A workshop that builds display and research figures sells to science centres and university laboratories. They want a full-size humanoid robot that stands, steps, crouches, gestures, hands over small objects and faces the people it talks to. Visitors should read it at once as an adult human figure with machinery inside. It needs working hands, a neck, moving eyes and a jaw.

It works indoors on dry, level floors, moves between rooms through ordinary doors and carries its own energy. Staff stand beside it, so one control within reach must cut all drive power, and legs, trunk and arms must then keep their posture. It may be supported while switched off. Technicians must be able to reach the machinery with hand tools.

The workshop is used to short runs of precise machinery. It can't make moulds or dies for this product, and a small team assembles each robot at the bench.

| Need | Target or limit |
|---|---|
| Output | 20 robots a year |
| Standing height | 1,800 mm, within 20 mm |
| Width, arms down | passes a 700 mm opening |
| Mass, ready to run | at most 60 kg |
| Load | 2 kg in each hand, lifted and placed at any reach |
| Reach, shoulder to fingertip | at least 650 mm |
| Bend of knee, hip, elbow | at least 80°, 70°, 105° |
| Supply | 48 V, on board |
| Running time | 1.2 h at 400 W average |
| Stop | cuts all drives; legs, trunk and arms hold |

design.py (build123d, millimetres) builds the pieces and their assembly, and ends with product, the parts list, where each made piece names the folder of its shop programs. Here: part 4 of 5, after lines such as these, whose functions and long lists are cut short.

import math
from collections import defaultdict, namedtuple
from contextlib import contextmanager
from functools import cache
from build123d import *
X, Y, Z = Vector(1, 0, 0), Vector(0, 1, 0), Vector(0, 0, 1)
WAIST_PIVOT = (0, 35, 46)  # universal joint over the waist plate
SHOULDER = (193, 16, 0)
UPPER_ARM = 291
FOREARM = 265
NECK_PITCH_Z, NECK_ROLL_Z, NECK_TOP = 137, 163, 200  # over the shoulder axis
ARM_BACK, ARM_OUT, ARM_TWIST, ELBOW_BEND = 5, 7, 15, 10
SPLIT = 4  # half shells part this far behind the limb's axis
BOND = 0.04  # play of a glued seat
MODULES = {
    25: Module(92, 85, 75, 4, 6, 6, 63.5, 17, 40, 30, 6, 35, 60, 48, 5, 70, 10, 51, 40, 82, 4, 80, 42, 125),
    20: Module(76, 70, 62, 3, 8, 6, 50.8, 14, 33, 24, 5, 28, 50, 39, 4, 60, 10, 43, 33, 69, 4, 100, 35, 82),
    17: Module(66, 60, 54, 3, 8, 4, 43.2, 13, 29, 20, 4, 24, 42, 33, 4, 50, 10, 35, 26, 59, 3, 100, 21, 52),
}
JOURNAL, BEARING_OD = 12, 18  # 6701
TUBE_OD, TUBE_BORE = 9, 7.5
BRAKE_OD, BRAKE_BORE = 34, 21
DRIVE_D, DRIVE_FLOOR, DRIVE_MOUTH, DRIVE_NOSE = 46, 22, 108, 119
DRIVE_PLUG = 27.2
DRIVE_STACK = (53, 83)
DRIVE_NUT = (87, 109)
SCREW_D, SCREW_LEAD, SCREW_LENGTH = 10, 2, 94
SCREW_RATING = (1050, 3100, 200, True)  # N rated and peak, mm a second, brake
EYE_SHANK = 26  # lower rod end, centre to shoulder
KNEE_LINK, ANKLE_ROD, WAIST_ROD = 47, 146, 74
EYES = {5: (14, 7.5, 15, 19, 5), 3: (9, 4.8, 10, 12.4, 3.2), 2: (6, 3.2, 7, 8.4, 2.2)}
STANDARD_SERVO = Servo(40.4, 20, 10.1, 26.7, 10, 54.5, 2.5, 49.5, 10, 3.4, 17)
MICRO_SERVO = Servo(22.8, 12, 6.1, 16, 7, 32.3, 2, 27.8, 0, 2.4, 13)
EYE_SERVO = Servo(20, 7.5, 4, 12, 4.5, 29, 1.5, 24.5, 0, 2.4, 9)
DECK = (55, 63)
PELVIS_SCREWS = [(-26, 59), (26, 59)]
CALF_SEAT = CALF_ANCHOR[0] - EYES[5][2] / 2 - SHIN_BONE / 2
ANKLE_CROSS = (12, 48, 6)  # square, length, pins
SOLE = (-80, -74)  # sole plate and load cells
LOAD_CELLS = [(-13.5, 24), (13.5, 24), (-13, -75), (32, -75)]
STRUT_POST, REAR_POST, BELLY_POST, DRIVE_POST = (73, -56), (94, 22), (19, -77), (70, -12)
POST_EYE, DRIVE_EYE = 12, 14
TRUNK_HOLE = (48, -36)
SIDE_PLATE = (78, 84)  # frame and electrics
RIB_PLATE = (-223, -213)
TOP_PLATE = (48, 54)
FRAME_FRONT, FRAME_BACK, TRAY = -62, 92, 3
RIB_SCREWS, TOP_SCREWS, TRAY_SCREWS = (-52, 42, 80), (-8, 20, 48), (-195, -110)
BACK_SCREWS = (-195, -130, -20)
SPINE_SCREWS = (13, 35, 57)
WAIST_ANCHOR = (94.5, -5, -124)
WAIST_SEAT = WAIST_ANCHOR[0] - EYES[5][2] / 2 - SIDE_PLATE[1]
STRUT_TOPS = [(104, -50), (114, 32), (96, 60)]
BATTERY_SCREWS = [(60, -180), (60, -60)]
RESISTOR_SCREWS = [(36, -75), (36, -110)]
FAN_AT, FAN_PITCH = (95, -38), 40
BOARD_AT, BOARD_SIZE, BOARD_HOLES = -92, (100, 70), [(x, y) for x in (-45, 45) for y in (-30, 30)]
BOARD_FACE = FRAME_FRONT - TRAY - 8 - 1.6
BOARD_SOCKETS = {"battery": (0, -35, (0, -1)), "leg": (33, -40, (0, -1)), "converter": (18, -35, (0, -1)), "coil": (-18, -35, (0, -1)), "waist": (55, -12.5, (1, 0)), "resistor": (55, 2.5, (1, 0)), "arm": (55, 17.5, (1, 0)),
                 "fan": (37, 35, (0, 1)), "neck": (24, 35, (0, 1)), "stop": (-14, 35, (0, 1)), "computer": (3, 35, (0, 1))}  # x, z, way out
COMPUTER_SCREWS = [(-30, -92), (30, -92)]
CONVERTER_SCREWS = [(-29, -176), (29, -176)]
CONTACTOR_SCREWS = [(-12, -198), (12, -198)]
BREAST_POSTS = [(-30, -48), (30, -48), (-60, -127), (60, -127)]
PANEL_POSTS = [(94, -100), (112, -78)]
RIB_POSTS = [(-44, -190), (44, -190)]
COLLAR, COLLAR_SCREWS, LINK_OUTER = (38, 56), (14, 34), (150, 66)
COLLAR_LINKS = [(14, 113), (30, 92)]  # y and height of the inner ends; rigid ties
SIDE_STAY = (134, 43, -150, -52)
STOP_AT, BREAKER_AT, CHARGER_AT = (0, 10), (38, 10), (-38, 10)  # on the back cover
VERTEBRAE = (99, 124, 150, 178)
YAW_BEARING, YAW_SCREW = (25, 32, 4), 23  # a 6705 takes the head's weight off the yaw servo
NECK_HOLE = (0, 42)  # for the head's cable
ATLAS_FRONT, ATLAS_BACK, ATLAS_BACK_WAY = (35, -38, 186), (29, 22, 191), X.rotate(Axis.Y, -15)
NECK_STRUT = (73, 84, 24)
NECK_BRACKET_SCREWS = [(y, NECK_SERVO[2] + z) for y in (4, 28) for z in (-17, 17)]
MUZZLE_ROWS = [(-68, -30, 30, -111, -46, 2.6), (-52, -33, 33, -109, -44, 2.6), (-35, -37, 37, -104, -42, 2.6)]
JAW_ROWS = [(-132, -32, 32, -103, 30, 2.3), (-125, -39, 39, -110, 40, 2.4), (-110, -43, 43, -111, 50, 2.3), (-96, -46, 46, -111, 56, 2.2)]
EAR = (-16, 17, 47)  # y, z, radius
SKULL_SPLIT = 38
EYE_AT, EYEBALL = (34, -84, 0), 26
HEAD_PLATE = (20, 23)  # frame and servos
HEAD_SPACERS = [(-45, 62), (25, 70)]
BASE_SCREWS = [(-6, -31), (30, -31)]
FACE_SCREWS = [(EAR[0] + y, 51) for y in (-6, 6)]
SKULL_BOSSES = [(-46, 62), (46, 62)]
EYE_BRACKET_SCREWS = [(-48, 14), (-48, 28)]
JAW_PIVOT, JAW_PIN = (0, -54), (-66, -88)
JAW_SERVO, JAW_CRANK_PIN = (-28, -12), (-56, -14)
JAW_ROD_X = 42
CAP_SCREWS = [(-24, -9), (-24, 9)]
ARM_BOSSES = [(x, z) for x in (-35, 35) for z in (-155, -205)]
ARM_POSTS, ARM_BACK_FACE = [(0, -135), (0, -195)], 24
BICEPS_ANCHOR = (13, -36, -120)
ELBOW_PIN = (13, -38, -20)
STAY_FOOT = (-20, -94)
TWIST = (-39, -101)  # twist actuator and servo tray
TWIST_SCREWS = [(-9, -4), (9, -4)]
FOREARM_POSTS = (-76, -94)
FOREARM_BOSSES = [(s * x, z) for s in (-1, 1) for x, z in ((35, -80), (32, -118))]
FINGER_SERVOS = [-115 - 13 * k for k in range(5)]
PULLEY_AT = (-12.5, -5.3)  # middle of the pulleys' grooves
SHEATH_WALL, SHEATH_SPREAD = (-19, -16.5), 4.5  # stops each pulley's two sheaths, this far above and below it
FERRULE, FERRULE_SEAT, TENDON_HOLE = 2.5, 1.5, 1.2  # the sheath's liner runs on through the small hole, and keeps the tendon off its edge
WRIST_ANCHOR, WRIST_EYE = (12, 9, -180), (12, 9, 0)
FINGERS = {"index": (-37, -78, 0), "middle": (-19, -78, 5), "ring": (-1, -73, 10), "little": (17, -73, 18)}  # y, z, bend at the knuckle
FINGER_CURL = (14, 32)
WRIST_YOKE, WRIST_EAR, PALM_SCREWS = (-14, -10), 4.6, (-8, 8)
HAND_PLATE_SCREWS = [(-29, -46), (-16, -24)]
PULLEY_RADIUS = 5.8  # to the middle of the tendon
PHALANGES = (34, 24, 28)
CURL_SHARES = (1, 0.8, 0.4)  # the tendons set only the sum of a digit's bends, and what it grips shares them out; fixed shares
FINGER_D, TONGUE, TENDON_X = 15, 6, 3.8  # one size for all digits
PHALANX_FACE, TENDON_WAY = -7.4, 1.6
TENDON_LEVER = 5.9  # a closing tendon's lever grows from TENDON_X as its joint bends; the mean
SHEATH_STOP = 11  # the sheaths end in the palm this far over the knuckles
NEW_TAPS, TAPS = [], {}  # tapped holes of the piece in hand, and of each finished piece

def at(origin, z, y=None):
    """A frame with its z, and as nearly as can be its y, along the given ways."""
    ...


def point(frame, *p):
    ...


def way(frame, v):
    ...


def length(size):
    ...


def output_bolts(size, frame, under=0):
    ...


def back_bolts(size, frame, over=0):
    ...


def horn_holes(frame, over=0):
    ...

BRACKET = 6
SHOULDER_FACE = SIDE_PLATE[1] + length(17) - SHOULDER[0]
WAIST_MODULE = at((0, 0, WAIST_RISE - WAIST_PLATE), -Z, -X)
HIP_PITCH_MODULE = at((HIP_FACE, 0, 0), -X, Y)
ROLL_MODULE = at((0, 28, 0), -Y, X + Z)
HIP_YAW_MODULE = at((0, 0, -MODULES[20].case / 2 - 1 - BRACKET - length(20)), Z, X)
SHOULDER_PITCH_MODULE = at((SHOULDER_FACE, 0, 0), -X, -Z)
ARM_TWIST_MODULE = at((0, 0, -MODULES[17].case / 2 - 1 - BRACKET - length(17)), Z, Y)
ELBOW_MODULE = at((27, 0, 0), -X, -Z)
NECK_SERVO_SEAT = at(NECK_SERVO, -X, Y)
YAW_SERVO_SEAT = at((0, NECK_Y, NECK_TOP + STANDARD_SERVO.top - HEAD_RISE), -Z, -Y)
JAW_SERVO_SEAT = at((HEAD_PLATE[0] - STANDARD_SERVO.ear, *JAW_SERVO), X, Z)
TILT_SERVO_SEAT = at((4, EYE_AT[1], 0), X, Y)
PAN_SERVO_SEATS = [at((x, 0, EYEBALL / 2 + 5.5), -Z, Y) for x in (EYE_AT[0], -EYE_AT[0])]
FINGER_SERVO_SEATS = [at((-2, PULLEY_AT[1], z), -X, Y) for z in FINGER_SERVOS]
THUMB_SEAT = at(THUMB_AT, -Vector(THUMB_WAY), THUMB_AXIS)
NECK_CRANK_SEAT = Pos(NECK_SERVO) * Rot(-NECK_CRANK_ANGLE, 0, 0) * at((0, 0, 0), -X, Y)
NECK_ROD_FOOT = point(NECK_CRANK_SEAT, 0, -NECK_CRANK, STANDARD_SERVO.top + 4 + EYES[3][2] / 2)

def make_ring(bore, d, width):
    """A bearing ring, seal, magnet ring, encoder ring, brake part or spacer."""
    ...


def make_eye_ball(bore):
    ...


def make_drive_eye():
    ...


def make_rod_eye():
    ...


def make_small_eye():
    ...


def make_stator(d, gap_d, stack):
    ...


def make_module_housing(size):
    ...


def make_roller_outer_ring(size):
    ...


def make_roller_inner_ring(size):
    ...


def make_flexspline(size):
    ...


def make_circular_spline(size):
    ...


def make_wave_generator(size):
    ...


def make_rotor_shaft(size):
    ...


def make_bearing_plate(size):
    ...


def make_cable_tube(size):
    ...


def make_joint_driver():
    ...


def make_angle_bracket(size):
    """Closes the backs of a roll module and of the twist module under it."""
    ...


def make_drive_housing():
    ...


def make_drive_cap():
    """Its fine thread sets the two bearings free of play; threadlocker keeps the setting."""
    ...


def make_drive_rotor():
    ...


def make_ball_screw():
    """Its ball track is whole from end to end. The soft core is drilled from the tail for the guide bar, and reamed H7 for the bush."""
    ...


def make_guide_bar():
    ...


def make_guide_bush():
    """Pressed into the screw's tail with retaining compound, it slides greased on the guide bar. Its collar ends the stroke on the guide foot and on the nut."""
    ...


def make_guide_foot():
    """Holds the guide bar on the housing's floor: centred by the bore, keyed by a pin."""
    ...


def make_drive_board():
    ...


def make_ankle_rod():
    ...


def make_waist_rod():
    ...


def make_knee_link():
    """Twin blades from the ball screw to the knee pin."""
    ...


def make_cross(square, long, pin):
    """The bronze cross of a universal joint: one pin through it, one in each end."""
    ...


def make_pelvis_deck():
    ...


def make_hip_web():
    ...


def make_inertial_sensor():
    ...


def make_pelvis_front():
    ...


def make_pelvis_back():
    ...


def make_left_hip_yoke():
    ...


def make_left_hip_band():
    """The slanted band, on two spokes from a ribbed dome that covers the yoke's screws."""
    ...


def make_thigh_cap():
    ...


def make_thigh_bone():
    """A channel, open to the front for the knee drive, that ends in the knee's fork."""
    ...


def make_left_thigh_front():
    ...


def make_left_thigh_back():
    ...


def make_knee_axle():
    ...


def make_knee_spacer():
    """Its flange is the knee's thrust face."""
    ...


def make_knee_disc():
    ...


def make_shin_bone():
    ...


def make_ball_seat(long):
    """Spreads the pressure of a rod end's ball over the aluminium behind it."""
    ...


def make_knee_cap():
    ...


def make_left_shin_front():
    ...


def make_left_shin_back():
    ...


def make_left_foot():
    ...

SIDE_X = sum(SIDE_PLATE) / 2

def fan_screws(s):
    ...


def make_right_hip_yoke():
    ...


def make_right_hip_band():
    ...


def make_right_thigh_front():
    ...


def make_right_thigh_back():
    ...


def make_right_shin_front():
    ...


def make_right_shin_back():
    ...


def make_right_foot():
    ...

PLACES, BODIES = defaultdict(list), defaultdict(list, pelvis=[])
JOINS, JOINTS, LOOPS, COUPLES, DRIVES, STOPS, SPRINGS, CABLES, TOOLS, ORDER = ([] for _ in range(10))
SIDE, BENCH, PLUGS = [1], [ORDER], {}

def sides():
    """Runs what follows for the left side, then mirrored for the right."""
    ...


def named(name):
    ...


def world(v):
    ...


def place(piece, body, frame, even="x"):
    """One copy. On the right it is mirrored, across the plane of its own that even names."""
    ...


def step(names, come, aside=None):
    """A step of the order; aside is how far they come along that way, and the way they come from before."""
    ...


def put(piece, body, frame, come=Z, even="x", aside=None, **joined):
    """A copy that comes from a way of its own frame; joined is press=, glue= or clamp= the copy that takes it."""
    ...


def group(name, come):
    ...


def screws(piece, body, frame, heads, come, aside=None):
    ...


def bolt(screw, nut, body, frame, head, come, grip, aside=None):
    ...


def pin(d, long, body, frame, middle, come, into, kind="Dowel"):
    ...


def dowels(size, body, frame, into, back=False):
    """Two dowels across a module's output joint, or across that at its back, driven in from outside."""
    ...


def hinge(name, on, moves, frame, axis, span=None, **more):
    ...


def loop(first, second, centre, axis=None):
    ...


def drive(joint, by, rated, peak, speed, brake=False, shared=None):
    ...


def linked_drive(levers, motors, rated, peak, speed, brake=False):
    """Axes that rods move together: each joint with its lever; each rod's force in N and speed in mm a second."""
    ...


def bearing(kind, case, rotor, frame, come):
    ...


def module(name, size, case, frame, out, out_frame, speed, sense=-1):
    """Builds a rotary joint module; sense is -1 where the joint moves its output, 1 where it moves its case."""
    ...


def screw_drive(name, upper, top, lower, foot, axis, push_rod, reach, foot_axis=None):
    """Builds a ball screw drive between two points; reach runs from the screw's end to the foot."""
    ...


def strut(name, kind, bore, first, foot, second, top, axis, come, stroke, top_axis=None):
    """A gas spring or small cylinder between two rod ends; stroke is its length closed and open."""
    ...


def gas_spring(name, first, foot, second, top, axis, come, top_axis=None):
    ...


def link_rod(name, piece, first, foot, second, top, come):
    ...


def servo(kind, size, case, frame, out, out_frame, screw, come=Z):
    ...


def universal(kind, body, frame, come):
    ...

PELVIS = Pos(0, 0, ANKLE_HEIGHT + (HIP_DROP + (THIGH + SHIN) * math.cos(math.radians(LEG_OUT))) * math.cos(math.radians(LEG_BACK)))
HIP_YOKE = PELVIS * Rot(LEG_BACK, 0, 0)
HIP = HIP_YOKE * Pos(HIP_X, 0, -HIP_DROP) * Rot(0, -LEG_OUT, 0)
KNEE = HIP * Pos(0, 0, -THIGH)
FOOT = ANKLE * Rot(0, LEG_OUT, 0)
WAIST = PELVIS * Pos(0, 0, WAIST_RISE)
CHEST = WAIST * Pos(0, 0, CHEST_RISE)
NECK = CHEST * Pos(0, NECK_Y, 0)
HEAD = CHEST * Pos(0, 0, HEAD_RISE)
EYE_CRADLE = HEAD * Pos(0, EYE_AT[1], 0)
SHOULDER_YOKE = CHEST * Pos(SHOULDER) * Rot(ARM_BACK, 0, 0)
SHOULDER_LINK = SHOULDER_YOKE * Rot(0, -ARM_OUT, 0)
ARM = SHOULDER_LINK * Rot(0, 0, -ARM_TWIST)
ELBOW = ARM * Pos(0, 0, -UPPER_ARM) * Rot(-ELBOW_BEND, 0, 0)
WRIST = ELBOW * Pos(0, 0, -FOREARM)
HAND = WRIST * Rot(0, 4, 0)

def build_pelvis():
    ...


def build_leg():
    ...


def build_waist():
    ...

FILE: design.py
def build_chest_frame():
    put("Rib plate", "chest", CHEST)
    motors = []
    for _ in sides():
        pitch = CHEST * Pos(SHOULDER) * SHOULDER_PITCH_MODULE
        hinge("{} shoulder pitch", "chest", "{} shoulder yoke", pitch, Z, (ARM_BACK - 50, ARM_BACK + 170))
        hinge("{} neck crank", "chest", "{} neck crank", CHEST * NECK_SERVO_SEAT * Pos(0, 0, STANDARD_SERVO.up), Z)
        with group("{} chest side", Z):
            module("{} shoulder pitch", 17, "chest", pitch, "{} shoulder yoke", SHOULDER_YOKE * SHOULDER_PITCH_MODULE, 170)
            plate = put("Side plate", "chest", CHEST * Pos(SIDE_X, 0, 0), -X)
            put("Cable bush 10", "chest", CHEST * at((SIDE_PLATE[0], *SHOULDER[1:]), -X), press=plate)
            screws("Cap screw M3x12", "chest", pitch, back_bolts(17, Pos(), SIDE_PLATE[1] - SIDE_PLATE[0]), Z)
            dowels(17, "chest", pitch, plate, back=True)
            put("Neck servo mount", "chest", CHEST * NECK_SERVO_SEAT)
            screws("Cap screw M3x8", "chest", CHEST, [(SIDE_PLATE[0] - 3, y, z) for y, z in NECK_BRACKET_SCREWS], -X)
            motors.append(servo("Neck servo", STANDARD_SERVO, "chest", CHEST * NECK_SERVO_SEAT, "{} neck crank", CHEST * NECK_CRANK_SEAT, "Tapping screw 2.9x9.5"))
            put("Neck crank", "{} neck crank", CHEST * NECK_CRANK_SEAT * Pos(0, 0, STANDARD_SERVO.top))
            screws("Cap screw M3x8", "{} neck crank", CHEST, horn_holes(NECK_CRANK_SEAT, 4), -X)
            link_rod("{} neck rod", "Neck rod", "{} neck crank", point(CHEST, NECK_ROD_FOOT), "atlas", point(NECK, ATLAS_FRONT), -X)
            screws("Cap screw M3x16", "{} neck crank", CHEST, [NECK_ROD_FOOT - X * 5], -X)
        screws("Cap screw M3x16", "chest", CHEST, [(SIDE_X, y, RIB_PLATE[0]) for y in RIB_SCREWS], -Z)
    linked_drive({"neck pitch": 43, "neck roll": 32}, motors, 24, 71, 235)


def build_chest():
    with group("chest frame", Z):
        build_chest_frame()
    screws("Cap screw M6x16", "chest", CHEST, [(0, y, RIB_PLATE[1] - 6.5) for y in SPINE_SCREWS], Z)
    foot, motors = Vector(DRIVE_POST[0] + 6 + EYES[5][2] / 2, DRIVE_POST[1], DRIVE_EYE), []
    for _ in sides():
        put("Waist spacer", "chest", CHEST * at((SIDE_PLATE[1], *WAIST_ANCHOR[1:]), X))
        with group("{} waist drive", X):
            motors.append(screw_drive("{} waist drive", "chest", point(CHEST, WAIST_ANCHOR), "waist", point(WAIST, foot), X, "Waist rod", WAIST_ROD + EYE_SHANK, X))
        head = Vector(WAIST_ANCHOR) + X * (EYES[5][2] / 2)
        bolt("Cap screw M5x35", "Lock nut M5", "chest", CHEST, head, X, head.X - SIDE_PLATE[0], (14, Y))
        screws("Cap screw M5x25", "waist", WAIST, [foot + X * (EYES[5][2] / 2)], X)
        for which, s, (u, v), (x, y) in zip(("front", "side", "rear"), (-1, 1, 1), (STRUT_POST, STRUT_POST, REAR_POST), STRUT_TOPS):
            top = Vector(x + 5, y, sum(RIB_PLATE) / 2)
            gas_spring(f"{{}} {which} waist strut", "waist", point(WAIST, u + 10 * s, v, POST_EYE), "chest", point(CHEST, top), X, X if s > 0 else -Y)
            screws("Cap screw M3x16", "chest", CHEST, [top + X * 5], X)
        bolt("Cap screw M3x35", "Lock nut M3", "waist", WAIST, (STRUT_POST[0] + 15, STRUT_POST[1], POST_EYE), X, 30, (8, -Y + X * 0.5))
        bolt("Cap screw M3x25", "Lock nut M3", "waist", WAIST, (REAR_POST[0] + 15, REAR_POST[1], POST_EYE), X, 20, (8, X * 0.3 + Y + Z))
    linked_drive({"waist pitch": WAIST_PIVOT[1] - foot.Y, "waist roll": foot.X}, motors, *SCREW_RATING)
    tray = CHEST * Pos(0, FRAME_FRONT, 0) * Plane.XZ.location
    with group("electronics", -Y):
        put("Electronics tray", "chest", tray)
        for unit, spots, s in (("Computer", COMPUTER_SCREWS, -1), ("Contactor", CONTACTOR_SCREWS, -1), ("DC converter", CONVERTER_SCREWS, 1)):
            put(unit, "chest", tray * at((0, spots[0][1], TRAY * (s > 0)), Z * s))
            screws("Cap screw M3x8", "chest", tray, [(x, z, TRAY * (s < 0)) for x, z in spots], Z * -s)
        screws("Board standoff", "chest", tray, [(x, BOARD_AT + z, TRAY) for x, z in BOARD_HOLES], Z)
        put("Power board", "chest", tray * Pos(0, BOARD_AT, TRAY + 8))
        screws("Cap screw M3x6", "chest", tray, [(x, BOARD_AT + z, TRAY + 9.6) for x, z in BOARD_HOLES], Z)
        for s in (1, -1):
            put("Fan", "chest", tray * Pos(s * FAN_AT[0], FAN_AT[1], TRAY))
            screws("Cap screw M3x16", "chest", tray, [(x, z, TRAY + 10) for x, z in fan_screws(s)], Z)
    screws("Cap screw M3x8", "chest", tray, [(s * SIDE_X, z, TRAY) for s in (-1, 1) for z in TRAY_SCREWS], Z)


def build_head():
    yaw, jaw, crank = HEAD * YAW_SERVO_SEAT, HEAD * Pos(0, *JAW_PIVOT), HEAD * JAW_SERVO_SEAT
    hinge("head yaw", "atlas", "head", yaw * Pos(0, 0, STANDARD_SERVO.up), -Z, (-90, 90))
    hinge("jaw", "head", "jaw", jaw, X, (0, 25))
    hinge("jaw crank", "head", "jaw crank", crank * Pos(0, 0, STANDARD_SERVO.up), Z)
    hinge("eye tilt", "head", "eye cradle", HEAD * TILT_SERVO_SEAT, Z, (-20, 20))
    base = put("Head base", "head", HEAD)
    drive("head yaw", servo("Neck servo", STANDARD_SERVO, "head", yaw, "atlas", yaw * Rot(0, 0, 90), "Tapping screw 2.9x9.5"), 1.1, 3.2, 300)
    put("Servo controller", "head", HEAD * at((0, 31, -5), Y, Z), Y, glue=base)
    top = NECK * Pos(0, 0, NECK_TOP)
    holder = put("Yaw bearing holder", "head", top, -Z)
    screws("Tapping screw 2.9x13", "head", top, [(s * YAW_SCREW, 0, STANDARD_SERVO.top - 6) for s in (-1, 1)], -Z)
    outer, inner = bearing("6705", "head", "atlas", top * Pos(0, 0, -YAW_BEARING[2]), -Z)
    JOINS.append([outer, holder, "glue"])
    atlas = put("Atlas", "atlas", NECK * Pos(0, 0, NECK_ROLL_Z), -Z, glue=inner)
    screws("Cap screw M3x8", "atlas", yaw, horn_holes(Rot(0, 0, 90), 4), Z)
    for s in sides():
        with group("{} head plate", X):
            put("Head plate", "head", HEAD * Pos(sum(HEAD_PLATE) / 2, 0, 0) * Plane.YZ.location, even="z")
            if s > 0:
                drive("jaw", servo("Jaw servo", STANDARD_SERVO, "head", crank, "jaw crank", crank, "Cap screw M3x6", -Z), 0.8, 2.2, 160)
            else:
                step([place("Head spacer", "head", HEAD * at((-HEAD_PLATE[0], y, z), X)) for y, z in HEAD_SPACERS], -X)
                screws("Cap screw M3x8", "head", HEAD, [(HEAD_PLATE[1], y, z) for y, z in HEAD_SPACERS], X)
        screws("Tapping screw 2.9x9.5", "head", HEAD, [(HEAD_PLATE[1], y, z) for y, z in BASE_SCREWS], X)
    screws("Cap screw M3x8", "head", HEAD, [(HEAD_PLATE[1], y, z) for y, z in HEAD_SPACERS], X)
    bail = put("Jaw crank", "jaw crank", HEAD, X)
    screws("Cap screw M3x8", "jaw crank", HEAD, horn_holes(JAW_SERVO_SEAT, 4), X)
    with group("eyes", -Y):
        put("Eye bracket", "head", HEAD)
        tilt = servo("Eye servo", EYE_SERVO, "head", HEAD * TILT_SERVO_SEAT, "eye cradle", HEAD * TILT_SERVO_SEAT, "Tapping screw 2.2x6.5")
        drive("eye tilt", tilt, 0.06, 0.18, 340)
        put("Eye cradle", "eye cradle", EYE_CRADLE, X, press=tilt[1])
        for _ in sides():
            seat, eye = EYE_CRADLE * PAN_SERVO_SEATS[0], HEAD * Pos(EYE_AT)
            hinge("{} eye pan", "eye cradle", "{} eye", seat, -Z, (-30, 30))
            pan = servo("Eye servo", EYE_SERVO, "eye cradle", seat, "{} eye", seat, "Tapping screw 2.2x6.5")
            drive("{} eye pan", pan, 0.06, 0.18, 340)
            put("Camera", "{} eye", eye * at((0, 0, 0), -Y), glue=put("Eyeball", "{} eye", eye, -Z, press=pan[1]))
    for _ in sides():
        screws("Tapping screw 2.9x9.5", "head", HEAD, [(HEAD_PLATE[1], y, z) for y, z in EYE_BRACKET_SCREWS], X)
    with group("jaw", -Y):
        chin = put("Jaw", "jaw", HEAD)
        put("Tooth row", "jaw", HEAD * Pos(0, 0, JAW_ROWS[-1][0]), glue=chin)
    for _ in sides():
        low, high = Vector(JAW_ROD_X, *JAW_PIN), Vector(JAW_ROD_X, *JAW_CRANK_PIN)
        pin(4, 20, "head", jaw, (42, 0, 0), X, base, "Knurled")
        put("Cheek rod", "{} cheek rod", HEAD * at(low, high - low), X)
        put("Headed pin", "jaw", HEAD * at(low + X * 2.2, X), press=chin)
        put("Headed pin", "jaw crank", HEAD * at(high + X * 2.2, X), press=bail)
        hinge("{} cheek rod", "jaw", "{} cheek rod", HEAD * Pos(low), X)
        loop("{} cheek rod", "jaw crank", point(HEAD, high), X)
    with group("face", -Y):
        face = put("Face", "head", HEAD)
        put("Tooth row", "head", HEAD * Pos(0, 0, MUZZLE_ROWS[0][0]) * Rot(0, 180, 0), glue=face)
    for _ in sides():
        screws("Cap screw M3x8", "head", HEAD, [(HEAD_PLATE[1] + 4, y, z) for y, z in FACE_SCREWS], X)
        put("Temple plate", "head", HEAD * at((64, *EAR[:2]), X, Z), glue=face)
    put("Skull back", "head", HEAD, Y)
    screws("Tapping screw 2.9x9.5", "head", HEAD, [(x, SKULL_SPLIT + 3, z) for x, z in SKULL_BOSSES], Y)
    return atlas


def build_neck():
    pitch, roll = NECK * Pos(0, 0, NECK_PITCH_Z), NECK * Pos(0, 0, NECK_ROLL_Z)
    hinge("neck pitch", "chest", "neck", pitch, X, (-50, 50))
    hinge("neck roll", "neck", "atlas", roll, Y, (-30, 30))
    with group("neck base", Z):
        put("Cable bush 12", "chest", CHEST * Pos(*NECK_HOLE, TOP_PLATE[1]), press=put("Top plate", "chest", CHEST))
        post = put("Neck post", "chest", pitch)
        screws("Cap screw M4x16", "chest", NECK, [(x, 0, TOP_PLATE[0]) for x in (-5, 5)], -Z)
        for _ in sides():
            put("Collar tower", "chest", CHEST * Pos(sum(COLLAR) / 2, 0, 0))
            screws("Tapping screw 2.9x13", "chest", CHEST, [(sum(COLLAR) / 2, y, TOP_PLATE[0]) for y in COLLAR_SCREWS], -Z)
    screws("Countersunk screw M3x12", "chest", CHEST, [(s * SIDE_X, y, TOP_PLATE[1]) for s in (-1, 1) for y in TOP_SCREWS], Z)
    for z in VERTEBRAE[:2]:
        put("Neck disc", "chest", NECK * Pos(0, 0, z - 17.5), glue=post)
        put("Lower vertebra", "chest", NECK * Pos(0, 0, z), glue=post)
    link = put("Neck link", "neck", pitch)
    pin(4, 24, "chest", pitch, (0, 0, 0), X, post)
    put("Middle vertebra", "neck", NECK * Pos(0, 0, VERTEBRAE[2]), glue=link)
    with group("head", Z):
        atlas = build_head()
    pin(4, 20, "atlas", roll, (0, 0, 0), Y, atlas, "Knurled")
    for _ in sides():
        gas_spring("{} neck strut", "chest", point(CHEST, NECK_STRUT), "atlas", point(NECK, ATLAS_BACK), X, Y, ATLAS_BACK_WAY)
        bolt("Cap screw M3x25", "Lock nut M3", "chest", CHEST, (SIDE_PLATE[1], *NECK_STRUT[1:]), X, 16, (14, Y))
        for horn, out in ((ATLAS_FRONT, X), (ATLAS_BACK, ATLAS_BACK_WAY)):
            screws("Tapping screw 2.9x19", "atlas", NECK, [Vector(horn) + out * 5], out)


def build_upper_arm():
    elbow = ARM * Pos(0, 0, -UPPER_ARM) * ELBOW_MODULE
    hinge("{} elbow", "{} upper arm", "{} forearm", elbow, Z, (-ELBOW_BEND, 120 - ELBOW_BEND))
    bone = put("{} arm bone", "{} upper arm", ARM, -Z)
    screws("Cap screw M4x12", "{} upper arm", ARM, output_bolts(17, ARM_TWIST_MODULE, 6), -Z)
    dowels(17, "{} upper arm", ARM * ARM_TWIST_MODULE, bone)
    with group("{} forearm", way(ARM, -X)):
        build_forearm(module("{} elbow", 17, "{} forearm", ELBOW * ELBOW_MODULE, "{} upper arm", elbow, 170, sense=1))
    screws("Countersunk screw M4x12", "{} upper arm", elbow, output_bolts(17, Pos(), 5), -Z)
    dowels(17, "{} upper arm", elbow, bone)
    disc = ARM * at((ELBOW_MODULE.position.X + 5, 0, -UPPER_ARM), X, Z)
    put("Elbow disc", "{} upper arm", disc)
    screws("Countersunk screw M3x8", "{} upper arm", disc, [(0, 0, 3.5)], Z)
    for s, which in ((1, "outer"), (-1, "inner")):
        top, foot = (point(frame, s * x, y, z) for frame, (x, y, z) in ((ARM, BICEPS_ANCHOR), (ELBOW, ELBOW_PIN)))
        gas_spring(f"{{}} {which} biceps strut", "{} upper arm", top, "{} forearm", foot, way(ARM, X), way(ARM, -Y))
    for body, frame, (x, y, z) in (("{} upper arm", ARM, BICEPS_ANCHOR), ("{} forearm", ELBOW, ELBOW_PIN)):
        bolt("Cap screw M3x40", "Lock nut M3", body, frame, (x + 5, y, z), X, 2 * x + 10)
    close_limb("arm", "{} upper arm", ARM, ARM_BOSSES, ARM_POSTS, ARM_BACK_FACE)


def build_arm():
    hinge("{} shoulder roll", "{} shoulder yoke", "{} shoulder", SHOULDER_LINK * ROLL_MODULE, Z, (-ARM_OUT, 120 - ARM_OUT))
    hinge("{} arm twist", "{} shoulder", "{} upper arm", ARM * ARM_TWIST_MODULE, Z, (ARM_TWIST - 90, ARM_TWIST + 90))
    yoke = put("Shoulder yoke", "{} shoulder yoke", SHOULDER_YOKE, X, even="z")
    put("Cable bush 10", "{} shoulder yoke", SHOULDER_YOKE * at((SHOULDER_FACE + 8, 0, 0), X), press=yoke)
    screws("Cap screw M4x12", "{} shoulder yoke", SHOULDER_YOKE, output_bolts(17, SHOULDER_PITCH_MODULE, 3.8), X)
    dowels(17, "{} shoulder yoke", SHOULDER_YOKE * SHOULDER_PITCH_MODULE, yoke)
    with group("{} arm", way(SHOULDER_YOKE, X)):
        housing = module("{} arm twist", 17, "{} shoulder", SHOULDER_LINK * ARM_TWIST_MODULE, "{} upper arm", ARM * ARM_TWIST_MODULE, 170)
        put("Arm ring", "{} shoulder", SHOULDER_LINK, -Z, glue=housing)
        bracket = put("Shoulder bracket", "{} shoulder", SHOULDER_LINK)
        screws("Countersunk screw M3x12", "{} shoulder", SHOULDER_LINK, back_bolts(17, ARM_TWIST_MODULE, BRACKET), Z)
        dowels(17, "{} shoulder", SHOULDER_LINK * ARM_TWIST_MODULE, bracket, back=True)
        with group("{} shoulder roll module", way(SHOULDER_LINK, Y)):
            module("{} shoulder roll", 17, "{} shoulder", SHOULDER_LINK * ROLL_MODULE, "{} shoulder yoke", SHOULDER_YOKE * ROLL_MODULE, 170, sense=1)
        screws("Countersunk screw M3x12", "{} shoulder", SHOULDER_LINK, back_bolts(17, ROLL_MODULE, BRACKET), -Y)
        dowels(17, "{} shoulder", SHOULDER_LINK * ROLL_MODULE, bracket, back=True)
        put("Shoulder cowl", "{} shoulder", SHOULDER_LINK, -Y)
        screws("Cap screw M3x8", "{} shoulder", SHOULDER_LINK * ROLL_MODULE, [(0, 0, length(17) + BRACKET + 3)], Z)
        build_upper_arm()
    screws("Cap screw M4x12", "{} shoulder yoke", SHOULDER_YOKE, output_bolts(17, ROLL_MODULE, 3.8), Y)
    dowels(17, "{} shoulder yoke", SHOULDER_YOKE * ROLL_MODULE, yoke)
    put("{} shoulder cap", "{} shoulder yoke", SHOULDER_YOKE)
    screws("Cap screw M3x8", "{} shoulder yoke", SHOULDER_YOKE, [(x, ROLL_MODULE.position.Y + 11, z) for x, z in CAP_SCREWS], Y)


def build_forearm(housing):
    hinge("{} forearm twist", "{} forearm", "{} forearm tray", ELBOW * Pos(0, 0, TWIST[1] + 5), Z, (-90, 90))
    hinge("{} wrist deviation", "{} forearm tray", "{} wrist", WRIST, X, (-20, 20))
    hinge("{} wrist flexion", "{} wrist", "{} hand", HAND, Y, (-49, 41))
    put("Forearm bone", "{} forearm", ELBOW, -X, clamp=housing)
    screws("Cap screw M4x20", "{} forearm", ELBOW, [(0, 40, 10)], Z)
    put("Elbow cover", "{} forearm", ELBOW * ELBOW_MODULE * Pos(0, 0, length(17)))
    screws("Countersunk screw M3x8", "{} forearm", ELBOW, back_bolts(17, ELBOW_MODULE, 3.5), -X)
    twist = step([place("Twist actuator case", "{} forearm", ELBOW), place("Twist actuator output", "{} forearm tray", ELBOW * Pos(0, 0, TWIST[1]))], way(ELBOW, -Z))
    drive("{} forearm twist", twist, 3, 8, 230, brake=True)
    for s in (-1, 1):
        screws("Cap screw M3x8", "{} forearm", ELBOW, [(0, s * 20, z) for z in (-54, -66)], Y * s)
        put("Forearm stay", "{} forearm", ELBOW * at((s * 5, *STAY_FOOT), X * s, Vector(0, *ELBOW_PIN[1:]) - Vector(0, *STAY_FOOT)))
    bolt("Cap screw M3x20", "Lock nut M3", "{} forearm", ELBOW, (8, *STAY_FOOT), X, 16)
    tray = put("{} forearm tray", "{} forearm tray", ELBOW, -Z)
    screws("Cap screw M3x8", "{} forearm tray", ELBOW, [(x, y, TWIST[1] - 4) for x, y in TWIST_SCREWS], -Z)
    put("Servo controller", "{} forearm tray", ELBOW * at((0, -19, -140), -Y, Z), glue=tray)
    winders, motors = {}, []
    for digit, seat in zip([*FINGERS, "thumb"], FINGER_SERVO_SEATS):
        hinge(f"{{}} {digit} pulley", "{} forearm tray", f"{{}} {digit} pulley", ELBOW * seat * Pos(0, 0, 4), Z)
        winders[digit] = servo("Finger servo", MICRO_SERVO, "{} forearm tray", ELBOW * seat, f"{{}} {digit} pulley", ELBOW * seat, "Cap screw M2x6")
    universal("Wrist", "{} wrist", WRIST, -Z)
    pin(3, 10, "{} forearm tray", WRIST, (0, 0, 0), X, tray)
    for s, which in ((1, "outer"), (-1, "inner")):
        name, (x, y, z), eye = f"{{}} {which} wrist cylinder", WRIST_ANCHOR, EYES[2][2] / 2
        motors.append(strut(name, "Wrist cylinder", 2, "{} forearm tray", point(ELBOW, s * x, y, z), "{} hand", point(HAND, s * WRIST_EYE[0], *WRIST_EYE[1:]), way(ELBOW, Y), way(ELBOW, Y), (73, 97)))
        bolt("Cap screw M2x16", "Nut M2", "{} forearm tray", ELBOW, (s * x, y + eye, z), Y, 13.5)
    linked_drive({"{} wrist flexion": WRIST_EYE[0], "{} wrist deviation": WRIST_EYE[1]}, motors, 200, 300, 13)
    with group("{} hand", way(HAND, -Z)):
        yoke = build_hand(winders)
    for s in (-1, 1):
        pin(3, 10, "{} hand", HAND, (0, s * 12, 0), Y * s, yoke)
        bolt("Cap screw M2x16", "Nut M2", "{} hand", HAND, (s * WRIST_EYE[0], WRIST_EYE[1] - EYES[2][2] / 2, 0), -Y, 11.6)
    put("Forearm back", "{} forearm", ELBOW, Y)
    screws("Cap screw M3x8", "{} forearm", ELBOW, [(0, 26, z) for z in FOREARM_POSTS], Y)
    put("Forearm front", "{} forearm", ELBOW, -Y)
    screws("Tapping screw 2.9x9.5", "{} forearm", ELBOW, [(x, SPLIT + 3, z) for x, z in FOREARM_BOSSES], Y)


def build_hand(winders):
    palm = put("{} palm", "{} hand", HAND)
    digits = {digit: (HAND * Pos(0, y, z), [(1, bend), *zip((2, 3), FINGER_CURL)], (-bend, 90 - bend), -Y if y < -10 else Y) for digit, (y, z, bend) in FINGERS.items()}
    digits["thumb"] = HAND * THUMB_SEAT, [(1, 0), (3, 8)], (-10, 60), -Y
    for digit in ("middle", "index", "ring", "little", "thumb"):
        frame, bends, span, come = digits[digit]
        knuckle, body, before, phalanges = f"{{}} {digit} knuckle", "{} hand", palm, []
        for number, bend in bends:
            kind, frame = ("proximal", "middle", "distal")[number - 1], frame * Rot(0, bend, 0)
            link = f"{{}} {digit} {kind}"
            phalanx = put(f"{'Thumb' if digit == 'thumb' else 'Finger'} {kind} phalanx", link, frame, -Z)
            pin(3, 14, body, frame, (0, 0, 0), come, before, "Knurled")
            if number == 1:
                hinge(knuckle, body, link, frame, Y, span)
                ratio, least = (round(sum(CURL_SHARES[k - 1] for k, _ in bends) * lever / PULLEY_RADIUS, 2) for lever in (TENDON_LEVER, TENDON_X))
                COUPLES.append({"follows": named(f"{{}} {digit} pulley"), "drive": named(knuckle), "ratio": ratio, "cable": True})
                drive(knuckle, winders[digit], round(0.25 * least, 2), round(0.75 * least, 2), round(170 / least))
            else:
                hinge(link, body, link, frame, Y)
                COUPLES.append({"follows": named(link), "drive": named(knuckle), "ratio": CURL_SHARES[number - 1], "cable": True})
            phalanges.append((link, frame, number))
            body, before, frame = link, phalanx, frame * Pos(0, 0, -PHALANGES[number - 1])
        string_digit(digit, phalanges)
    put("{} hand plate", "{} hand", HAND, X)
    screws("Tapping screw 2.2x6.5", "{} hand", HAND, [(12.5, y, z) for y, z in HAND_PLATE_SCREWS], X)
    yoke = put("Wrist yoke", "{} hand", HAND)
    screws("Tapping screw 2.9x13", "{} hand", HAND, [(0, y, WRIST_YOKE[1]) for y in PALM_SCREWS], Z)
    TOOLS.append({"on": palm, "at": world(point(HAND, -10, -10, -55)), "payload_kg": 2})
    return yoke


def close_limb(limb, body, frame, bosses, posts, face):
    def half(name, come):
        if limb != "arm":
            return put(name, body, frame, come)
        with group(name, way(frame, come)):
            put(name + " collar", body, frame, glue=put(name, body, frame))

    half(f"{{}} {limb} back", Y)
    if posts:
        screws("Cap screw M3x8", body, frame, [(x, face + 3, z) for x, z in posts], Y)
        half(f"{{}} {limb} front", -Y)
    screws("Tapping screw 2.9x9.5", body, frame, [(x, SPLIT + 3, z) for x, z in bosses], Y)


def close_body():
    behind_tray = lambda spots: screws("Tapping screw 2.9x9.5", "chest", CHEST, [(x, FRAME_FRONT, z) for x, z in spots], Y)
    put("Rib shell front", "chest", CHEST, -Y)
    behind_tray(RIB_POSTS)
    put("Breast panel", "chest", CHEST, -Y)
    behind_tray(BREAST_POSTS)
    put("Battery", "chest", CHEST, Y)
    for _ in sides():
        screws("Cap screw M4x12", "chest", CHEST, [(SIDE_PLATE[1], y, z) for y, z in BATTERY_SCREWS], X)
        put("{} chest panel", "chest", CHEST, -Y)
        behind_tray(PANEL_POSTS)
        put("{} brake resistor", "chest", CHEST * Pos(SIDE_PLATE[1], 0, 0), X)
        screws("Cap screw M3x6", "chest", CHEST, [(SIDE_PLATE[1] + 2, y, z) for y, z in RESISTOR_SCREWS], X)
    for number in (1, 2, 3):
        put(f"Belly plate {number}", "belly", WAIST * Pos(0, BELLY_POST[1], POST_EYE), -Y, glue="Belly strip-1")
    put("Rib shell back", "chest", CHEST, Y)
    with group("back cover", Y):
        put("Back cover", "chest", CHEST)
        for fitting, (x, z) in (("Emergency stop button", STOP_AT), ("Main switch", BREAKER_AT), ("Charging socket", CHARGER_AT)):
            put(fitting, "chest", CHEST * at((x, 113, z), Y))
            put("Panel nut", "chest", CHEST * at((x, 100, z), Y), -Z)
        for _ in sides():
            x, y, low, high = SIDE_STAY
            put("Side stay", "chest", CHEST * at((x, y, low), -Y, Z))
            screws("Tapping screw 2.9x16", "chest", CHEST, [(x, y - 3, z) for z in (low, high)], -Y)
    screws("Cap screw M3x8", "chest", CHEST, [(s * SIDE_X, FRAME_BACK + 3, z) for s in (-1, 1) for z in BACK_SCREWS], Y)
    for _ in sides():
        for number, (y, z) in list(enumerate(COLLAR_LINKS, 1))[::-1]:
            put(f"Collar link {number}", "chest", CHEST * at((COLLAR[1] + 7, y, z), Z, X), Y)
            screws("Cap screw M3x20", "chest", CHEST, [(LINK_OUTER[0], y, LINK_OUTER[1] + 3)], Z)



# A trunk has 2 x 2.5 mm2 and a bus cable 2 x 1 mm2 in PTFE, each with a CAN pair; a servo's lead is a flat three-core ribbon.
# Each is drawn as one strand, without the CAN pair's own tail and plug at the power board
TRUNK, BUS, LEAD = 6, 4, 1.2
MAIN = 4.2  # each of the battery's two cores, 6 mm2 in PTFE
PHASE = 1.6  # a motor's leads lie side by side with those of its thermistor and brake, and are drawn as one strand
TENDON = 0.6  # braided polyethylene, 450 N
SHEATH, SHEATH_PITCH = 1.4, 1.5  # close-wound steel coil, lined with PTFE; the crimped ferrules at its ends are not drawn
BLACK_CABLE, BLUE_CABLE, ORANGE_CABLE = "black rubber", "#2424c8 rubber", "orange rubber"


def on(body, frame, *spots):
    return [(body, point(frame, p)) for p in spots]


def cable(d, finish, *runs, sheath=0):
    """A cable along straight runs, each corner bent to 3.2 diameters, its own or those of its sheath."""
    spots = [spot for run in runs for spot in run]
    ways = [(b - a).normalized() for (_, a), (_, b) in zip(spots, spots[1:])]
    through = [(*spots[0], ways[0])]
    for (body, p), before, after in zip(spots[1:], ways, ways[1:]):
        reach = 3.2 * (sheath or d) * math.tan(math.radians(before.get_angle(after)) / 2)
        through += [(body, p - before * reach, before), (body, p + after * reach, after)] if reach > 0.02 else [(body, p, after)]
    through.append((*spots[-1], ways[-1]))
    CABLES.append({"d": d, "finish": finish, "through": [[named(body), world(p), world(v)] for body, p, v in through]})


def module_plug(size, body, frame, socket, out=16):
    """From one of a module's three sockets out through its window."""
    return on(body, frame * Pos(4.3 * socket, 0, length(size) - 2.3), (0, 24.5, 0), (0, MODULES[size].case / 2 + out, 0))


def drive_plug(name, socket, out=14):
    return on(name + " case", PLUGS[named(name)] * Pos(2.1 * socket, 0, DRIVE_PLUG), (0, 13, 0), (0, DRIVE_D / 2 + out, 0))


def board_plug(name, out, aside=0):
    """From a socket of the power board, along the board and away from its nearest edge."""
    x, z, (u, v) = BOARD_SOCKETS[name]
    return on("chest", CHEST * Pos(x + aside, BOARD_FACE - 5, BOARD_AT + z), (0, 0, 0), (u * out, 0, v * out))

def wire_leg():
    pitch, roll, yaw, (x, y) = PELVIS * HIP_PITCH_MODULE, HIP * ROLL_MODULE, HIP * HIP_YAW_MODULE, TRUNK_HOLE
    cable(TRUNK, BLACK_CABLE, board_plug("leg", 13), on("chest", CHEST, (60, -80, -158), (60, -42, -180), (26, -24, -200), (26, -20, -240)), on("waist", WAIST, (48, 8, 100), (x, y, 40), (x, y, -14)),
          on("pelvis", PELVIS, (86, -20, 100), (86, 30, 100), (50, 56, 100)))
    cable(BUS, BLACK_CABLE, on("pelvis", PELVIS, (50, 56, 100), (12, 75, 96), (12, 74, 30)), module_plug(25, "pelvis", pitch, -1, 24)[::-1])
    cable(BUS, BLACK_CABLE, on("pelvis", PELVIS, (50, 56, 100), (56, 14, 52.6), (-1.8, 2.2 * SIDE[-1], 52.6), (-1.9, 2.2 * SIDE[-1], 18), (-1.9, 0, -1.6)), on("{} hip yoke", HIP_YOKE, (40, 0, -1.6), (106, 0, 0), (120, 14, -26)), module_plug(20, "{} hip", roll, -1, 12)[::-1])
    cable(BUS, BLACK_CABLE, module_plug(20, "{} hip", roll, 1, 9), on("{} hip", HIP, (52, -22, 26), (54, -4, -20)), module_plug(20, "{} hip", yaw, 1)[::-1])
    cable(BUS, BLACK_CABLE, module_plug(20, "{} hip", yaw, -1), on("{} hip", HIP, (46, 30, -85)), on("{} thigh", HIP, (44, -8, -125)), drive_plug("{} knee drive", 1, 18)[::-1])
    cable(BUS, BLACK_CABLE, drive_plug("{} knee drive", -1), on("{} thigh", HIP, (31, -22, -236), (16, -21, -252), (16, -6, -280), (17, -6, -294)), on("{} shin", KNEE, (17, 17, 14), (16, 17, -14), (16, -16, -52)), drive_plug("{} outer calf drive", -1, 18)[::-1])
    cable(BUS, BLACK_CABLE, drive_plug("{} outer calf drive", 1, 32), drive_plug("{} inner calf drive", -1, 32)[::-1])
    cable(2.5, BLACK_CABLE, drive_plug("{} inner calf drive", 1), on("{} shin", KNEE, (-16, -14, -200), (-19, -12, -345)), on("{} foot", FOOT, (-17, -16, 12), (-17, -16, -37), (1, -17, -38), (0, 0, -38), (0, 0, -50)))
    for k, (u, v) in enumerate(LOAD_CELLS):
        s, y = math.copysign(1, u), 6 - 3 * k
        lead = [(u, v, -69), (s * 17, 8, -62), (s * 17, 8, -53), (s * 10, 8, -53)] if v > 0 else [(u, v, -69.5), (9 + 2 * k, v, -69.5), (11 + 2 * k, -30, -60), (11 + 2 * k, y, -53), (10, y, -53)]
        cable(LEAD, BLACK_CABLE, on("{} foot", FOOT, (u, v, SOLE[0] + 5.5), *lead))


def wire_arm():
    pitch, roll, twist, elbow = CHEST * Pos(SHOULDER) * SHOULDER_PITCH_MODULE, SHOULDER_LINK * ROLL_MODULE, SHOULDER_LINK * ARM_TWIST_MODULE, ELBOW * ELBOW_MODULE
    inline_plug = (-11.5, 5, -130)
    cable(BUS, ORANGE_CABLE, board_plug("arm", 14), on("chest", CHEST, (68, -40, -78), (72, -8, -66)), module_plug(17, "chest", pitch, -1, 26)[::-1])
    cable(BUS, BLACK_CABLE, module_plug(17, "chest", pitch, 0, 22), on("chest", CHEST, (59, 14, -55), (59, 16, 0), (100, 16, 0)), on("{} shoulder yoke", SHOULDER_YOKE, (-36, 0, -1), (-36, 0, 24), (-22, 6, 44), (4, 10, 48)),
          module_plug(17, "{} shoulder", roll, -1, 14)[::-1])
    cable(BUS, BLACK_CABLE, module_plug(17, "{} shoulder", roll, 0, 12), on("{} shoulder", SHOULDER_LINK, (42, 8, 10), (38, 38, -32), (22, 46, -43)), module_plug(17, "{} shoulder", twist, 0, 13)[::-1])
    cable(BUS, BLACK_CABLE, module_plug(17, "{} shoulder", roll, 1, 9), on("{} shoulder", SHOULDER_LINK, (42, -12, 14), (38, 0, -12), (20.5, 0, -35.8), (-1.6, 0, -35.8), (-1.4, 0, -70)),
          on("{} upper arm", ARM, (0, 0, -100), (-11, 6, -116), inline_plug))
    cable(BUS, BLUE_CABLE, on("{} upper arm", ARM, inline_plug, (-12, 4, -150), (-11, -11, -168), (0, -11, -186), (0, -11, -245), (-12, 28, -258)), on("{} forearm", ELBOW, (-14, 44, 6), (-16, 30, -32), (-23, 24, -62)),
          module_plug(17, "{} forearm", elbow, -1, 29)[::-1])
    cable(3, BLUE_CABLE, module_plug(17, "{} forearm", elbow, 1, 8), on("{} forearm", ELBOW, (-26, 8, -56), (-26, 4, -84), (-14, 4, -84)))
    cable(3, BLUE_CABLE, on("{} forearm", ELBOW, (14, 0, -56), (28, 0, -56), (24, 16, -78), (22, -16, -104)), on("{} forearm tray", ELBOW, (0, -22, -108), (0, -22, -120)))
    tray = lambda *spots: on("{} forearm tray", ELBOW, *spots)
    for k, z in enumerate(FINGER_SERVOS):
        cable(LEAD, BLACK_CABLE, tray((7, -22, -123 - 7 * k), (12, -22, -123 - 7 * k), (11, -17, z), (11, -11.4, z)))
    for s, which in ((1, "outer"), (-1, "inner")):
        cable(LEAD, BLACK_CABLE, tray((s * 4, -22, -160), (s * 4, -22, -178), (s * 12, -8, -196)), on(f"{{}} {which} wrist cylinder barrel", ELBOW, (s * 12, 3, -196)))


def string_digit(digit, phalanges):
    """A closing and an opening tendon from the digit's pulley to its last phalanx. Each crosses the wrist in a sheath, whose bow in the forearm gives it slack."""
    k, (u, v) = [*FINGERS, "thumb"].index(digit), PULLEY_AT
    tray, hand = lambda *spots: on("{} forearm tray", ELBOW, *spots), lambda *spots: on("{} hand", HAND, *spots)
    for s in (-1, 1):
        x, z, shift = s * TENDON_X, FINGER_SERVOS[k] + s * SHEATH_SPREAD, SHEATH_PITCH * (s < 0)
        column, layer, lane = -8.3 - SHEATH_PITCH * k, -7.4 - shift, SHEATH_PITCH * ((k + 1) % 5 - 2.5)
        sheath = tray((u, SHEATH_WALL[0] + FERRULE_SEAT, z), (u, -23.5, z), (column, shift - 23.5, -182), (column + 16, shift - 18, -210), (layer, lane - 8, -238), (layer, lane, 12 - FOREARM))
        if digit == "thumb":
            knuckle = HAND * THUMB_SEAT
            sheath += hand((layer - 1, -14, -2)) + on("{} hand", knuckle, (x, 0, 24))
        else:
            y, height, _ = FINGERS[digit]
            knuckle = HAND * Pos(0, y, height)
            sheath += hand((layer, lane, -5), (layer, lane, -15), (layer + 4, lane, -24), (layer + 4, lane, -30), (x, 0.75 * y, -42), (x, y, -55))
        joints = [on(body, frame, (x, 0, PHALANX_FACE if s < 0 else 4.7), (x, 0, -15 if number == 3 else 8 - PHALANGES[number - 1])) for body, frame, number in phalanges]
        cable(SHEATH, "grey plastic", sheath, on("{} hand", knuckle, (x, 0, SHEATH_STOP)))
        cable(TENDON, "grey plastic", on(f"{{}} {digit} pulley", ELBOW, (u, v, FINGER_SERVOS[k] + s * PULLEY_RADIUS)), tray((u, SHEATH_WALL[1], z)), sheath[1:], on("{} hand", knuckle, (x, 0, 8)), *joints, sheath=SHEATH)


def wire_chest():
    chest, head = lambda *spots: on("chest", CHEST, *spots), lambda *spots: on("head", HEAD, *spots)
    for s in sides():
        cable(BUS, BLACK_CABLE, board_plug("waist", 14), chest((68, -40, -103)), drive_plug("{} waist drive", 0, 16)[::-1])
        cable(3, ORANGE_CABLE, board_plug("resistor", 11), chest((62, -40, -91), (90, -14, -56), (112, 14, -48), (112, 14, -66)))
        for pole, finish in ((-1, ORANGE_CABLE), (1, BLACK_CABLE)):
            cable(LEAD, finish, board_plug("fan", 8 - pole, pole), chest((62, -70, -46 - pole), (70, -70, -46 - pole)))
        cable(2, BLACK_CABLE, board_plug("neck", 22), chest((52, -40, -10), (60, -28, 19), (60, -15.1, 19)))
        cable(LEAD, BLACK_CABLE, head((4, 31, 10), (4, 0, 40), (10, -58, 40), (16, -62, 20), (34, -62, 0)), on("{} eye", HEAD * Pos(EYE_AT), (0, 12, 0), (0, 0, 0)))
        cable(LEAD, BLACK_CABLE, head((2, 31, 12), (2, 0, 43), (12, -58, 43)), on("eye cradle", EYE_CRADLE, (14, 24, 28), (34, 24, 28), (34, 16, 28)))
    for x, finish in ((-3.6, ORANGE_CABLE), (3.6, BLACK_CABLE)):
        cable(MAIN, finish, chest((x, 28, -198), (x, -38, -198)))  # battery to contactor
        cable(MAIN, finish, chest((x, -50, -185), (x, -50, -160), (x, -80, -142)), board_plug("battery", 1, x)[:1])
    for x, z in (BREAKER_AT, CHARGER_AT):
        cable(3, ORANGE_CABLE, chest((x + 3, 66, -28), (x + 3, 66, z), (x + 3, 85, z)))
    cable(3, BLACK_CABLE, chest((35, 85, 12), (35, 58, 12), (35, 40, -18), (35, 12, -18), (14, -10, -146), (11, -72, -146), (11, -72, -158)))  # main switch to converter
    cable(3, BLACK_CABLE, board_plug("converter", 8), chest((22, -76, -146), (22, -76, -158)))
    cable(2, BLACK_CABLE, chest((-14, -50, -185), (-13, -50, -147), (-13, -70, -147), (-14, -70, -158)))  # contactor's coil to the 7.4 V enable
    cable(3, BLACK_CABLE, board_plug("computer", 26), chest((0, -50, -31), (0, -50, -56)))
    cable(3, BLACK_CABLE, board_plug("stop", 30), chest((-10, 30, 10), (0, 60, 10), (0, 85, 10)))
    cable(2, BLACK_CABLE, board_plug("coil", 8), chest((-8, -78, -142), (-10, -50, -156), (-10, -50, -185)))
    cable(BUS, BLACK_CABLE, on("pelvis", PELVIS, (-50, 56, 100), (-72, 30, 80)), module_plug(25, "pelvis", PELVIS * WAIST_MODULE, 0, 26)[::-1])
    cable(2, BLACK_CABLE, module_plug(25, "pelvis", PELVIS * WAIST_MODULE, -1, 8), on("pelvis", PELVIS, (-46, 40, 73), (-16, 56, 73), (20.5, 56, 73)))
    supply = module_plug(17, "chest", CHEST * Pos(SHOULDER) * SHOULDER_PITCH_MODULE, 1, 12) + chest((88, 16, -64), (30, 16, -64), (8, 18, -24))
    for x, finish, start in ((-2, BLUE_CABLE, chest((16, -44, -56), (16, -44, -30))), (2, BLACK_CABLE, supply)):
        cable(3, finish, start, chest((x, NECK_HOLE[1], 20), (x, NECK_HOLE[1], 80), (x, 40, 115)), on("atlas", NECK, (x, 38, 160), (x, 40, 200)), head((x + 16, 54, -78), (x, 40, -50), (x, 40, -20), (x, 52, 0), (x, 37, 8)))
    cable(2, BLACK_CABLE, head((0, 31, -18), (0, 18, -18), (0, 18, -56.3)))
    cable(2, BLACK_CABLE, head((-4, 31, -4), (0, 0, -4), (0, -18, -4)))
    cable(LEAD, BLACK_CABLE, head((-5, 31, 4), (-14, 0, 2), (-14, -58, 0), (-5, -60, 0), (-5, -68, 0)))


def build_robot():
    build_pelvis()
    for _ in sides():
        build_leg()
    put("Pelvis front", "pelvis", PELVIS, -Y)
    screws("Tapping screw 2.9x9.5", "pelvis", PELVIS, [(x, -58, DECK[1] - 5) for x, _ in PELVIS_SCREWS], Z)
    put("Pelvis back", "pelvis", PELVIS, Y)
    screws("Cap screw M3x8", "pelvis", PELVIS, [(x, 69, z) for x, z in PELVIS_SCREWS], Y)
    build_waist()
    build_chest()
    build_neck()
    close_body()
    for _ in sides():
        build_arm()
        wire_leg()
        wire_arm()
    wire_chest()


def copies(name, piece):
    TAPS[name] = NEW_TAPS.copy()
    NEW_TAPS.clear()
    return [frame * piece for frame in PLACES[name]]


# ---------------------------------------------------------------- Materials

ALUMINIUM, STRONG_ALUMINIUM, SHEET_ALUMINIUM, STAINLESS = "aluminium 6061-T6", "aluminium 7075-T6", "aluminium 5052-H32", "stainless steel 303"
STEEL = "alloy steel 42CrMo4"  # bought quenched and tempered
WHITE, GREY, DARK, RAW = "#f6f6f6 paint", "#a9a9a9 paint", "#707070 paint", "dark grey plastic"
ANODISED, BLACK_ANODISED = "#747474 anodised aluminium", "black anodised aluminium"


def made(name, material, finish=ANODISED, threads=()):
    return {"folder": name.lower().replace(" ", "_"), "material": material, "finish": finish, "threads": list(threads)}


def printed(name, finish, **inside):
    return made(name, "PA12", finish) | inside


def bought(name, grams, finish, material, threads=()):
    return {"bought": name, "grams": grams, "finish": finish, "material": material, "threads": list(threads)}


def with_taps(pieces):
    """Adds each piece's tapped holes to its threads."""
    for name, piece in pieces.items():
        if threads := piece.pop("threads", []) + TAPS[name]:
            piece["threads"] = threads
    return pieces


if __name__ == "__main__":
    build_robot()
    assembly = Compound(children=[
        *copies("Pelvis deck", make_pelvis_deck()),  # Pelvis deck
        *copies("Hip web", make_hip_web()),  # Hip web
        *copies("Module housing 25", make_module_housing(25)),  # Module housing 25
        *copies("Rotor shaft 25", make_rotor_shaft(25)),  # Rotor shaft 25
        *copies("Bearing plate 25", make_bearing_plate(25)),  # Bearing plate 25
        *copies("Cable tube 25", make_cable_tube(25)),  # Cable tube 25
        *copies("Crossed roller outer ring 25", make_roller_outer_ring(25)),  # Crossed roller outer ring 25
        *copies("Crossed roller inner ring 25", make_roller_inner_ring(25)),  # Crossed roller inner ring 25
        *copies("Lip seal 25", make_ring(MODULES[25].output, MODULES[25].output + 4, 2)),  # Lip seal 25
        *copies("Circular spline 25", make_circular_spline(25)),  # Circular spline 25
        *copies("Flexspline 25", make_flexspline(25)),  # Flexspline 25
        *copies("Wave generator 25", make_wave_generator(25)),  # Wave generator 25
        *copies("Stator 25", make_stator(MODULES[25].motor, MODULES[25].gap_d, MODULES[25].stack)),  # Stator 25
        *copies("Rotor 25", make_ring(MODULES[25].rotor_bore, MODULES[25].gap_d - 1.2, MODULES[25].stack + 2)),  # Rotor 25
        *copies("Module housing 20", make_module_housing(20)),  # Module housing 20
        *copies("Rotor shaft 20", make_rotor_shaft(20)),  # Rotor shaft 20
        *copies("Bearing plate 20", make_bearing_plate(20)),  # Bearing plate 20
        *copies("Cable tube 20", make_cable_tube(20)),  # Cable tube 20
        *copies("Crossed roller outer ring 20", make_roller_outer_ring(20)),  # Crossed roller outer ring 20
        *copies("Crossed roller inner ring 20", make_roller_inner_ring(20)),  # Crossed roller inner ring 20
        *copies("Lip seal 20", make_ring(MODULES[20].output, MODULES[20].output + 4, 2)),  # Lip seal 20
        *copies("Circular spline 20", make_circular_spline(20)),  # Circular spline 20
        *copies("Flexspline 20", make_flexspline(20)),  # Flexspline 20
        *copies("Wave generator 20", make_wave_generator(20)),  # Wave generator 20
        *copies("Stator 20", make_stator(MODULES[20].motor, MODULES[20].gap_d, MODULES[20].stack)),  # Stator 20
        *copies("Rotor 20", make_ring(MODULES[20].rotor_bore, MODULES[20].gap_d - 1.2, MODULES[20].stack + 2)),  # Rotor 20
        *copies("Module housing 17", make_module_housing(17)),  # Module housing 17
        *copies("Rotor shaft 17", make_rotor_shaft(17)),  # Rotor shaft 17
        *copies("Bearing plate 17", make_bearing_plate(17)),  # Bearing plate 17
        *copies("Cable tube 17", make_cable_tube(17)),  # Cable tube 17
        *copies("Crossed roller outer ring 17", make_roller_outer_ring(17)),  # Crossed roller outer ring 17
        *copies("Crossed roller inner ring 17", make_roller_inner_ring(17)),  # Crossed roller inner ring 17
        *copies("Lip seal 17", make_ring(MODULES[17].output, MODULES[17].output + 4, 2)),  # Lip seal 17
        *copies("Circular spline 17", make_circular_spline(17)),  # Circular spline 17
        *copies("Flexspline 17", make_flexspline(17)),  # Flexspline 17
        *copies("Wave generator 17", make_wave_generator(17)),  # Wave generator 17
        *copies("Stator 17", make_stator(MODULES[17].motor, MODULES[17].gap_d, MODULES[17].stack)),  # Stator 17
        *copies("Rotor 17", make_ring(MODULES[17].rotor_bore, MODULES[17].gap_d - 1.2, MODULES[17].stack + 2)),  # Rotor 17
        *copies("Bearing 6701 outer ring", make_ring(14.1, 18, 4)),  # Bearing 6701 outer ring
        *copies("Bearing 6701 inner ring", make_ring(12, 14, 4)),  # Bearing 6701 inner ring
        *copies("Bearing 7804 outer ring", make_ring(24.1, 32, 7)),  # Bearing 7804 outer ring
        *copies("Bearing 7804 inner ring", make_ring(20, 24, 7)),  # Bearing 7804 inner ring
        *copies("Bearing 7805 outer ring", make_ring(29.1, 37, 7)),  # Bearing 7805 outer ring
        *copies("Bearing 7805 inner ring", make_ring(25, 29, 7)),  # Bearing 7805 inner ring
        *copies("Bearing 6705 outer ring", make_ring(27.4, 32, 4)),  # Bearing 6705 outer ring
        *copies("Bearing 6705 inner ring", make_ring(25, 27.3, 4)),  # Bearing 6705 inner ring
        *copies("Bearing NKI12 outer ring", make_ring(16.1, 24, 20)),  # Bearing NKI12 outer ring
        *copies("Bearing NKI12 inner ring", make_ring(12, 16, 20)),  # Bearing NKI12 inner ring
        *copies("Joint brake disc", make_ring(14, BRAKE_OD - 1, 1.5)),  # Joint brake disc
        *copies("Joint brake coil", make_ring(BRAKE_BORE, BRAKE_OD, 4.8)),  # Joint brake coil
        *copies("Motor encoder ring", make_ring(JOURNAL + BOND, 26, 1)),  # Motor encoder ring
        *copies("Output encoder ring", make_ring(TUBE_OD + BOND, 26, 1)),  # Output encoder ring
        *copies("Joint driver board", make_joint_driver()),  # Joint driver board
        *copies("Inertial sensor", make_inertial_sensor()),  # Inertial sensor
        *copies("Pelvis front", make_pelvis_front()),  # Pelvis front
        *copies("Pelvis back", make_pelvis_back()),  # Pelvis back
        *copies("Left hip yoke", make_left_hip_yoke()),  # Left hip yoke
        *copies("Right hip yoke", make_right_hip_yoke()),  # Right hip yoke
        *copies("Left hip band", make_left_hip_band()),  # Left hip band
        *copies("Right hip band", make_right_hip_band()),  # Right hip band
        *copies("Hip bracket", make_angle_bracket(20)),  # Hip bracket
        *copies("Thigh cap", make_thigh_cap()),  # Thigh cap
        *copies("Thigh bone", make_thigh_bone()),  # Thigh bone
        *copies("Left thigh front", make_left_thigh_front()),  # Left thigh front
        *copies("Right thigh front", make_right_thigh_front()),  # Right thigh front
        *copies("Left thigh back", make_left_thigh_back()),  # Left thigh back
        *copies("Right thigh back", make_right_thigh_back()),  # Right thigh back
        *copies("Left shin front", make_left_shin_front()),  # Left shin front
        *copies("Right shin front", make_right_shin_front()),  # Right shin front
        *copies("Left shin back", make_left_shin_back()),  # Left shin back
        *copies("Right shin back", make_right_shin_back()),  # Right shin back
        *copies("Left foot", make_left_foot()),  # Left foot
        *copies("Right foot", make_right_foot()),  # Right foot
        *copies("Shin bone", make_shin_bone()),  # Shin bone
        *copies("Knee axle", make_knee_axle()),  # Knee axle
        *copies("Knee spacer", make_knee_spacer()),  # Knee spacer
        *copies("Calf spacer", make_ball_seat(CALF_SEAT)),  # Calf spacer
        *copies("Waist spacer", make_ball_seat(WAIST_SEAT)),  # Waist spacer
        *copies("Knee pin bush", make_ring(6.04, 8.04, 8)),  # Knee pin bush
        *copies("Knee disc", make_knee_disc()),  # Knee disc
        *copies("Knee cap", make_knee_cap()),  # Knee cap
        *copies("Drive housing", make_drive_housing()),  # Drive housing
        *copies("Drive cap", make_drive_cap()),  # Drive cap
        *copies("Drive rotor sleeve", make_drive_rotor()),  # Drive rotor sleeve
        *copies("Drive stator", make_stator(40, 29, DRIVE_STACK[1] - DRIVE_STACK[0])),  # Drive stator
        *copies("Drive rotor", make_ring(22, 27.8, DRIVE_STACK[1] - DRIVE_STACK[0])),  # Drive rotor
        *copies("Drive brake disc", make_ring(14, 27, 1.8)),  # Drive brake disc
        *copies("Drive brake coil", make_ring(15, 29, 7)),  # Drive brake coil
        *copies("Drive encoder ring", make_ring(14, 22, 1.5)),  # Drive encoder ring
        *copies("Screw driver board", make_drive_board()),  # Screw driver board
        *copies("Ball screw", make_ball_screw()),  # Ball screw
        *copies("Ball nut", make_ring(SCREW_D + 0.1, 19, DRIVE_NUT[1] - DRIVE_NUT[0])),  # Ball nut
        *copies("Guide bar", make_guide_bar()),  # Guide bar
        *copies("Guide bush", make_guide_bush()),  # Guide bush
        *copies("Guide foot", make_guide_foot()),  # Guide foot
        *copies("Upper rod end", make_drive_eye()),  # Upper rod end
        *copies("Upper rod end ball", make_eye_ball(5)),  # Upper rod end ball
        *copies("Lower rod end", make_rod_eye()),  # Lower rod end
        *copies("Lower rod end ball", make_eye_ball(5)),  # Lower rod end ball
        *copies("Small rod end", make_small_eye()),  # Small rod end
        *copies("Small rod end ball", make_eye_ball(3)),  # Small rod end ball
        *copies("Knee link", make_knee_link()),  # Knee link
        *copies("Ankle rod", make_ankle_rod()),  # Ankle rod
        *copies("Waist rod", make_waist_rod()),  # Waist rod
        *copies("Ankle cross", make_cross(*ANKLE_CROSS)),  # Ankle cross
